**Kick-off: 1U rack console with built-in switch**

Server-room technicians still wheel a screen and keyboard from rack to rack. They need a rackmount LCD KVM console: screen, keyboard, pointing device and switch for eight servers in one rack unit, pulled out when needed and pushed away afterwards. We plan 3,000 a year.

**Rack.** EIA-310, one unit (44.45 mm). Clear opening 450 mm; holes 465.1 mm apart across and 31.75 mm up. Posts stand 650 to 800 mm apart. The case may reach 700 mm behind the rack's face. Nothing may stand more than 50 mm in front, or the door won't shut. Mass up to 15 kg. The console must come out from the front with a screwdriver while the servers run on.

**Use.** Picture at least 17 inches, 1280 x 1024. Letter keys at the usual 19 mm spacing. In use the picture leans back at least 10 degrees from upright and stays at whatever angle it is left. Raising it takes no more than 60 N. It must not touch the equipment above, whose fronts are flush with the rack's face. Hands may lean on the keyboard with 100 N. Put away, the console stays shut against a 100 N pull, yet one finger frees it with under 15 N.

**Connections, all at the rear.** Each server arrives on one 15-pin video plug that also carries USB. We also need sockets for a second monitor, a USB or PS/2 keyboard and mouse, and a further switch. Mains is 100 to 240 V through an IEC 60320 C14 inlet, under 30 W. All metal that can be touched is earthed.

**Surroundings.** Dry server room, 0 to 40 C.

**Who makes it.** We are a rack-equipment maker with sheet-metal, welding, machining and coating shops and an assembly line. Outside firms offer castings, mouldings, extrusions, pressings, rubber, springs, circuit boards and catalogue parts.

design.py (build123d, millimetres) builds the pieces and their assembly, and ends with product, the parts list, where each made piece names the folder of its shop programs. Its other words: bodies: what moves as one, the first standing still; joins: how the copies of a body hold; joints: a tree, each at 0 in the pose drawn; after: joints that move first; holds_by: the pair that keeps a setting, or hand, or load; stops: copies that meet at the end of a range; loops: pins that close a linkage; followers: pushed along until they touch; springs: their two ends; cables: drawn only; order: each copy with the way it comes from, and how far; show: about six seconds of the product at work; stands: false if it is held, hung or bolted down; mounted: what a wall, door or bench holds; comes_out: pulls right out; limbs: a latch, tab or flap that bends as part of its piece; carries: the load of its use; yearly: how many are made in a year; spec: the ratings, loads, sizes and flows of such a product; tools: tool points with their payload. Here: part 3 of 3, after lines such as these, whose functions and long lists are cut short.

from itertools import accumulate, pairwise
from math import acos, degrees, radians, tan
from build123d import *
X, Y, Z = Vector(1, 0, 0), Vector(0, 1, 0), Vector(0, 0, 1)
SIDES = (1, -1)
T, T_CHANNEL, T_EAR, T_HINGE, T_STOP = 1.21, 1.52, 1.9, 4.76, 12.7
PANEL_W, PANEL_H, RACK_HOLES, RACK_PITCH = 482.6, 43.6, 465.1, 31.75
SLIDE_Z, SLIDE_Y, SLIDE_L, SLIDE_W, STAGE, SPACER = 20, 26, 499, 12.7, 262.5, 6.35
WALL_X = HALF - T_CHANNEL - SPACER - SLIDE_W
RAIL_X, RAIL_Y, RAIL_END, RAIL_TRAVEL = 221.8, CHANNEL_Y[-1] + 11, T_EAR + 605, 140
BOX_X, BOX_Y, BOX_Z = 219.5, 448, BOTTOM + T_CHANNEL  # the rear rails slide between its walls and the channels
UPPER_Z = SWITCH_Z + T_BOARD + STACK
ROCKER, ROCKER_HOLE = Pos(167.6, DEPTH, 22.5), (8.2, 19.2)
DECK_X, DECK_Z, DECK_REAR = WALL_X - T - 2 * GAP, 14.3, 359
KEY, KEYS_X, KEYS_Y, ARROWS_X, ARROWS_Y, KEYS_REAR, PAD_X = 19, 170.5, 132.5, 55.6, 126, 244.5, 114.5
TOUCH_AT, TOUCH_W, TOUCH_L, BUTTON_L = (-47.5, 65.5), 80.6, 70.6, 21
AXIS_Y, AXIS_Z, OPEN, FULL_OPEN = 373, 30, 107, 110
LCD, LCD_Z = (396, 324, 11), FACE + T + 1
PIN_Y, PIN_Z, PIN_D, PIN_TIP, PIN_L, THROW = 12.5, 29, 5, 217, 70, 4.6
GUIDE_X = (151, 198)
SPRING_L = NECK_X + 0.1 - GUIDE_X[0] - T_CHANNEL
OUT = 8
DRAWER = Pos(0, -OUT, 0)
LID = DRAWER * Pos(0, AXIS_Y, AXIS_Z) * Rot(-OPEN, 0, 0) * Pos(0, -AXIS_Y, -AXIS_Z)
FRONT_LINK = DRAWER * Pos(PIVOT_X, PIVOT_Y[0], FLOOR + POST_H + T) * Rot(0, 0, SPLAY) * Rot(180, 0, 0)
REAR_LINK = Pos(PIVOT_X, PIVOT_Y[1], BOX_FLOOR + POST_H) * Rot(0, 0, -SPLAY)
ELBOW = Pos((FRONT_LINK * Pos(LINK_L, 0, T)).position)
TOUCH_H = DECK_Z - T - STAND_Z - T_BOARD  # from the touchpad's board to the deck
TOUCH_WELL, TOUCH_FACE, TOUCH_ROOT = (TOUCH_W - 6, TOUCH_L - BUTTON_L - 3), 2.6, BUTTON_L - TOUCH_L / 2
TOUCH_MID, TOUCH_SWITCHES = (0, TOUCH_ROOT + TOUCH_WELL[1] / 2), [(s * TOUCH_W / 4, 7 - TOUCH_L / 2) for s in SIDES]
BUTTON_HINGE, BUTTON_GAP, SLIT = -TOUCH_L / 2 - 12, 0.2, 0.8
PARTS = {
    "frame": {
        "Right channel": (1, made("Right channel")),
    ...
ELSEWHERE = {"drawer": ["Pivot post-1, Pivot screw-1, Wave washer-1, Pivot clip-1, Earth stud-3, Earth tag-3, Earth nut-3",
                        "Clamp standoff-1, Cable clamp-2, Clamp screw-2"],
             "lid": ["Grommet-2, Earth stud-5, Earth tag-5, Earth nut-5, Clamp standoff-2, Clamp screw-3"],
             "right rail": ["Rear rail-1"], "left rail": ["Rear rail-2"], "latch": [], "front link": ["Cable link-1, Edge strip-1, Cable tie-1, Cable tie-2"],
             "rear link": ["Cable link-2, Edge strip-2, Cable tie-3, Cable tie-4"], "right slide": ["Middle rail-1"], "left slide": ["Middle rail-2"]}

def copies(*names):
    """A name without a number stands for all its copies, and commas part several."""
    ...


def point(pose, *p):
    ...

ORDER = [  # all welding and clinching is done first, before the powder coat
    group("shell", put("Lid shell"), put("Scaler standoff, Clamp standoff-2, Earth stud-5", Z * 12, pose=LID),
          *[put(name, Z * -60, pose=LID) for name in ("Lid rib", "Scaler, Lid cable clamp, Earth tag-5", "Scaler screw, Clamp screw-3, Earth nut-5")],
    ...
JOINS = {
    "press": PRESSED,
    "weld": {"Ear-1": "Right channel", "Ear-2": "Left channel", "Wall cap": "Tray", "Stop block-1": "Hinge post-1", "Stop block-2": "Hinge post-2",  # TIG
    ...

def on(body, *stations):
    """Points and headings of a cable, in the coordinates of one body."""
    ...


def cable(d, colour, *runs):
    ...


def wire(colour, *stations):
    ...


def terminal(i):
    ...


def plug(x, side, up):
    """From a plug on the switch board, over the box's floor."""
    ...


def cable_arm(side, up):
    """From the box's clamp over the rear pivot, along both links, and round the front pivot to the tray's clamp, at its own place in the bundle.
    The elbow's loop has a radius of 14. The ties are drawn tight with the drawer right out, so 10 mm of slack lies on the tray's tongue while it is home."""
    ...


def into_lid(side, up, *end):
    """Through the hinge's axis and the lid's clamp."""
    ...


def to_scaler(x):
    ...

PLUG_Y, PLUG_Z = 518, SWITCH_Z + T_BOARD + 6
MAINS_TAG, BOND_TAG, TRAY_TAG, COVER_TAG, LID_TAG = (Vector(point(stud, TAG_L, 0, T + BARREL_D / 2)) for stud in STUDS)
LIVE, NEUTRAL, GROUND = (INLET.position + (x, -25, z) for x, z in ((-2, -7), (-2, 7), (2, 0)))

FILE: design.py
# Each cable of several cores is one strand, without its plugs, and the wires on one stud share a tag
CABLES = [  # the mains wires keep 15 or more from the moving slide
    wire("brown", (LIVE, -Y), ((181, 573, 17), -X), (ROCKER.position + (0, -18, -4), Y)),
    wire("brown", (ROCKER.position + (0, -18, 4), -Y), ((187, 540, 18), -Y), ((187, 502, 14), -Y), (terminal(0), -X)),
    wire("blue", (NEUTRAL, -Y), ((191, 556, 18), -Y - Z), ((184, 530, 12), -Y), ((184, 508, 12), -Y), (terminal(1), -X)),
    wire("green", (GROUND, -Y), ((194, 564, 12), -X - Z), (MAINS_TAG, -X)),
    wire("green", (BOND_TAG, -X), ((148, 550, 12), X - Y), ((180, 522, 10), -Y), (terminal(2), -X)),
    wire("green", (BOND_TAG, -X), ((144, 566, 20), Z), ((170, 566, 34), X), ((186, 557, 36), -Y), (COVER_TAG + X * 5, -X), (COVER_TAG, -X)),  # the cover's earth
    cable(1.8, "green", on("frame", (BOND_TAG, -X), ((138, 545, 24), -X - Y), ((70, 533, 31), -X), ((30, 507, 24.5), -X)), cable_arm(2.2, -1.3),
          on("drawer", ((-155, 386, 8), X), (TRAY_TAG + Y * OUT, X))),  # the drawer's earth
    cable(1.8, "green", on("drawer", (TRAY_TAG + Y * OUT, -X)), into_lid(0, 1.6, ((LID.inverse() * Pos(LID_TAG)).position, X))),  # the lid's earth
    wire("black", (terminal(3), X), ((177, 524, 22), Y), ((155, 541, 25), -X), ((135, 539, PLUG_Z + 3), -Z)),
    wire("red", (terminal(4), X), ((174, 528, 20), Y), ((155, 536, 28), -X), ((131, 539, PLUG_Z + 3), -Z)),
    cable(3, "black", plug(51, 1.6, 1), cable_arm(1.3, 1), into_lid(1.5, -0.3, *to_scaler(-88))),  # 12 V
    cable(3, "grey", plug(31, -1.6, 1), cable_arm(-1.7, 1), into_lid(-1.5, -0.3, *to_scaler(-94))),  # video
    cable(3, "black", plug(-47, 0, -1.8), cable_arm(-0.2, -1.6), on("drawer", ((-142, 352, 10.5), -Y))),  # 5 V and serial line to the deck
    cable(4, "grey", on("frame", ((100, 564, UPPER_Z + 3.7), -Y), ((86, 554, PLUG_Z), -Z))),
    cable(4, "white", on("lid", ((-110, 280, 34.5), -X), ((-165, 280, LCD_Z + LCD[2]), -X - Z))),  # LVDS
    cable(2, "red", on("lid", ((10, 280, 34.5), X), ((80, 280, LCD_Z + LCD[2]), X - Z))),  # backlight
    cable(2, "grey", on("lid", ((-48, 308, 35), Y), ((-48, 342, 33), Y), ((-48, 347.5, 26), -Z), ((-48, 352, 21), Y))),  # menu keys
    cable(2, "white", on("drawer", ((-100, KEYS_REAR + 3, 8.4), Y), ((-100, 300, 9.6), Y))),  # keyboard
    *[cable(1, colour, on("drawer", *[((-62 + 1.25 * i, y, z), Y) for y, z in ((105.5, 7.6), (120, 4.4), (260, 4.4), (298, 10.5))]))
      for i, colour in enumerate(("red", "white", "green", "black"))],  # touchpad
]

# The drawer's 525 of travel has two stages: the middle members run in the outer ones, and the inner ones in the middle ones.
# At full stroke each member keeps 236 of its length in the next
SLIDES, HOME, STROKE = ("right slide", "left slide"), {"right slide": 0, "drawer": -OUT}, {"right slide": STAGE, "drawer": STAGE - OUT}

product = {
    "name": "1U rack LCD KVM console, 19 inch screen, 8 ports",
    "yearly": 3000,
    "pieces": {name: piece for parts in PARTS.values() for name, (_, piece) in parts.items()},
    "bodies": {"frame": ["Right channel-1"], **{body: copies(*PARTS.get(body, []), *others) for body, others in ELSEWHERE.items()}},
    "joins": [[copy, *copies(host), kind] for kind, pairs in JOINS.items() for name, host in pairs.items() for copy in copies(name)],
    "joints": [
        *[{"name": name, "type": "slide", "on": "frame", "moves": name, "at": [s * (WALL_X + 7), 280, SLIDE_Z], "axis": [0, -1, 0], "range": [0, STAGE]}
          for name, s in zip(SLIDES, SIDES)],
        {"name": "drawer", "type": "slide", "on": "right slide", "moves": "drawer", "at": [0, 280, SLIDE_Z], "axis": [0, -1, 0], "range": [-OUT, STAGE - OUT]},
        *[{"name": name, "type": "slide", "on": "frame", "moves": name, "at": [s * RAIL_X, BOX_Y, PANEL_H / 2], "axis": [0, 1, 0], "range": [0, RAIL_TRAVEL],
           "comes_out": True} for name, s in zip(("right rail", "left rail"), SIDES)],
        {"name": "lid", "type": "hinge", "on": "drawer", "moves": "lid", "at": point(DRAWER, 0, AXIS_Y, AXIS_Z), "axis": [-1, 0, 0],
         "range": [-OPEN, FULL_OPEN - OPEN], "after": STROKE, "holds_by": ["Friction washer-1", "Hinge post-1"]},
        {"name": "latch", "type": "slide", "on": "lid", "moves": "latch", "at": point(LID, GUIDE_X[1], PIN_Y, PIN_Z), "axis": [-1, 0, 0], "range": [0, THROW]},
        # The links turn only as far as the drawer takes them, 58 degrees at the posts and 116 at the elbow
        {"name": "rear link", "type": "hinge", "on": "frame", "moves": "rear link", "at": point(REAR_LINK, 0, 0, 0), "axis": [0, 0, 1]},
        {"name": "front link", "type": "hinge", "on": "rear link", "moves": "front link", "at": point(ELBOW, 0, 0, 0), "axis": [0, 0, 1]},
    ],
    "loops": [{"between": ["front link", "drawer"], "at": point(FRONT_LINK, 0, 0, 0), "axis": [0, 0, 1]}],
    # No spring pushes the left middle member back: it floats on its balls, and the inner one drags it out and home
    "followers": [{"joint": "left slide", "between": ["Middle rail-2", "Inner rail-2"], "toward": -1}],
    # The buttons bend in their arms, and go on past this range by the 0.25 that their switches give
    "limbs": [{"name": name, "of": "Touchpad frame-1", "box": [[min(0, x), BUTTON_HINGE + 0.5, 0], [max(0, x), TOUCH_ROOT + SLIT / 2, 2 * TOUCH_H]],
               "at": point(DRAWER, TOUCH_AT[0], TOUCH_AT[1] + BUTTON_HINGE + 0.5, DECK_Z - T - 0.5), "axis": [-1, 0, 0],
               "range": [0, degrees(BUTTON_GAP / (TOUCH_SWITCHES[0][1] - BUTTON_HINGE))]}
              for name, x in (("right button", TOUCH_W / 2 + 0.3), ("left button", -TOUCH_W / 2 - 0.3))],

    "stops": [{"joint": joint, "at": end, "between": pair} for joint, end, pair in [
        ("drawer", -OUT, ["Inner rail-1", "Outer rail-1"]), ("drawer", STAGE - OUT, ["Inner rail-1", "Middle rail-1"]),
        *[("right slide", end, ["Middle rail-1", "Outer rail-1"]) for end in (0, STAGE)],
        *[("lid", -OPEN, [f"Bumper-{i}", f"Wall cap-{i}"]) for i in (1, 2)],
        *[("lid", FULL_OPEN - OPEN, [f"Hinge arm-{i}", f"Stop block-{i}"]) for i in (1, 2)],
        ("latch", 0, ["Latch clip-1", "Latch guide-1"]), ("latch", THROW, ["Release-1", "Lid shell-1"])]],
    "springs": [{"copy": "Latch spring-1", "from": ["lid", point(LID, GUIDE_X[0] + T_CHANNEL, PIN_Y, PIN_Z)],
                 "to": ["latch", point(LID, GUIDE_X[0] + T_CHANNEL + SPRING_L, PIN_Y, PIN_Z)]}],
    "cables": CABLES,
    "order": ORDER,
    "show": [{"move": STROKE, "seconds": 1}, {"light": True, "seconds": 0.8}, {"move": {"lid": -OPEN}, "seconds": 1},
             {"move": {"latch": THROW}, "seconds": 0.2}, {"move": HOME, "seconds": 1}, {"move": {"latch": 0}, "seconds": 0.4},
             {"move": {"latch": THROW}, "seconds": 0.3}, {"move": STROKE, "seconds": 1},
             {"move": {"latch": 0, "lid": 0}, "seconds": 1}],
    "carries": [{"on": ["Deck-1"], "newtons": 100}],
    "stands": False,
    "mounted": ["Ear-1", "Ear-2", "Rear rail-1", "Rear rail-2"],
    "spec": {"volts": 230, "watts": 21, "grams": 13400,
             "mates": [["Ear-1", "rack 19 1U"], ["Inlet-1", "C14"]],
             "swap": {"pull": [0, -1, 0], "grip": "Handle-1", "tools": True}},  # latched shut, once the four rack screws are out
}
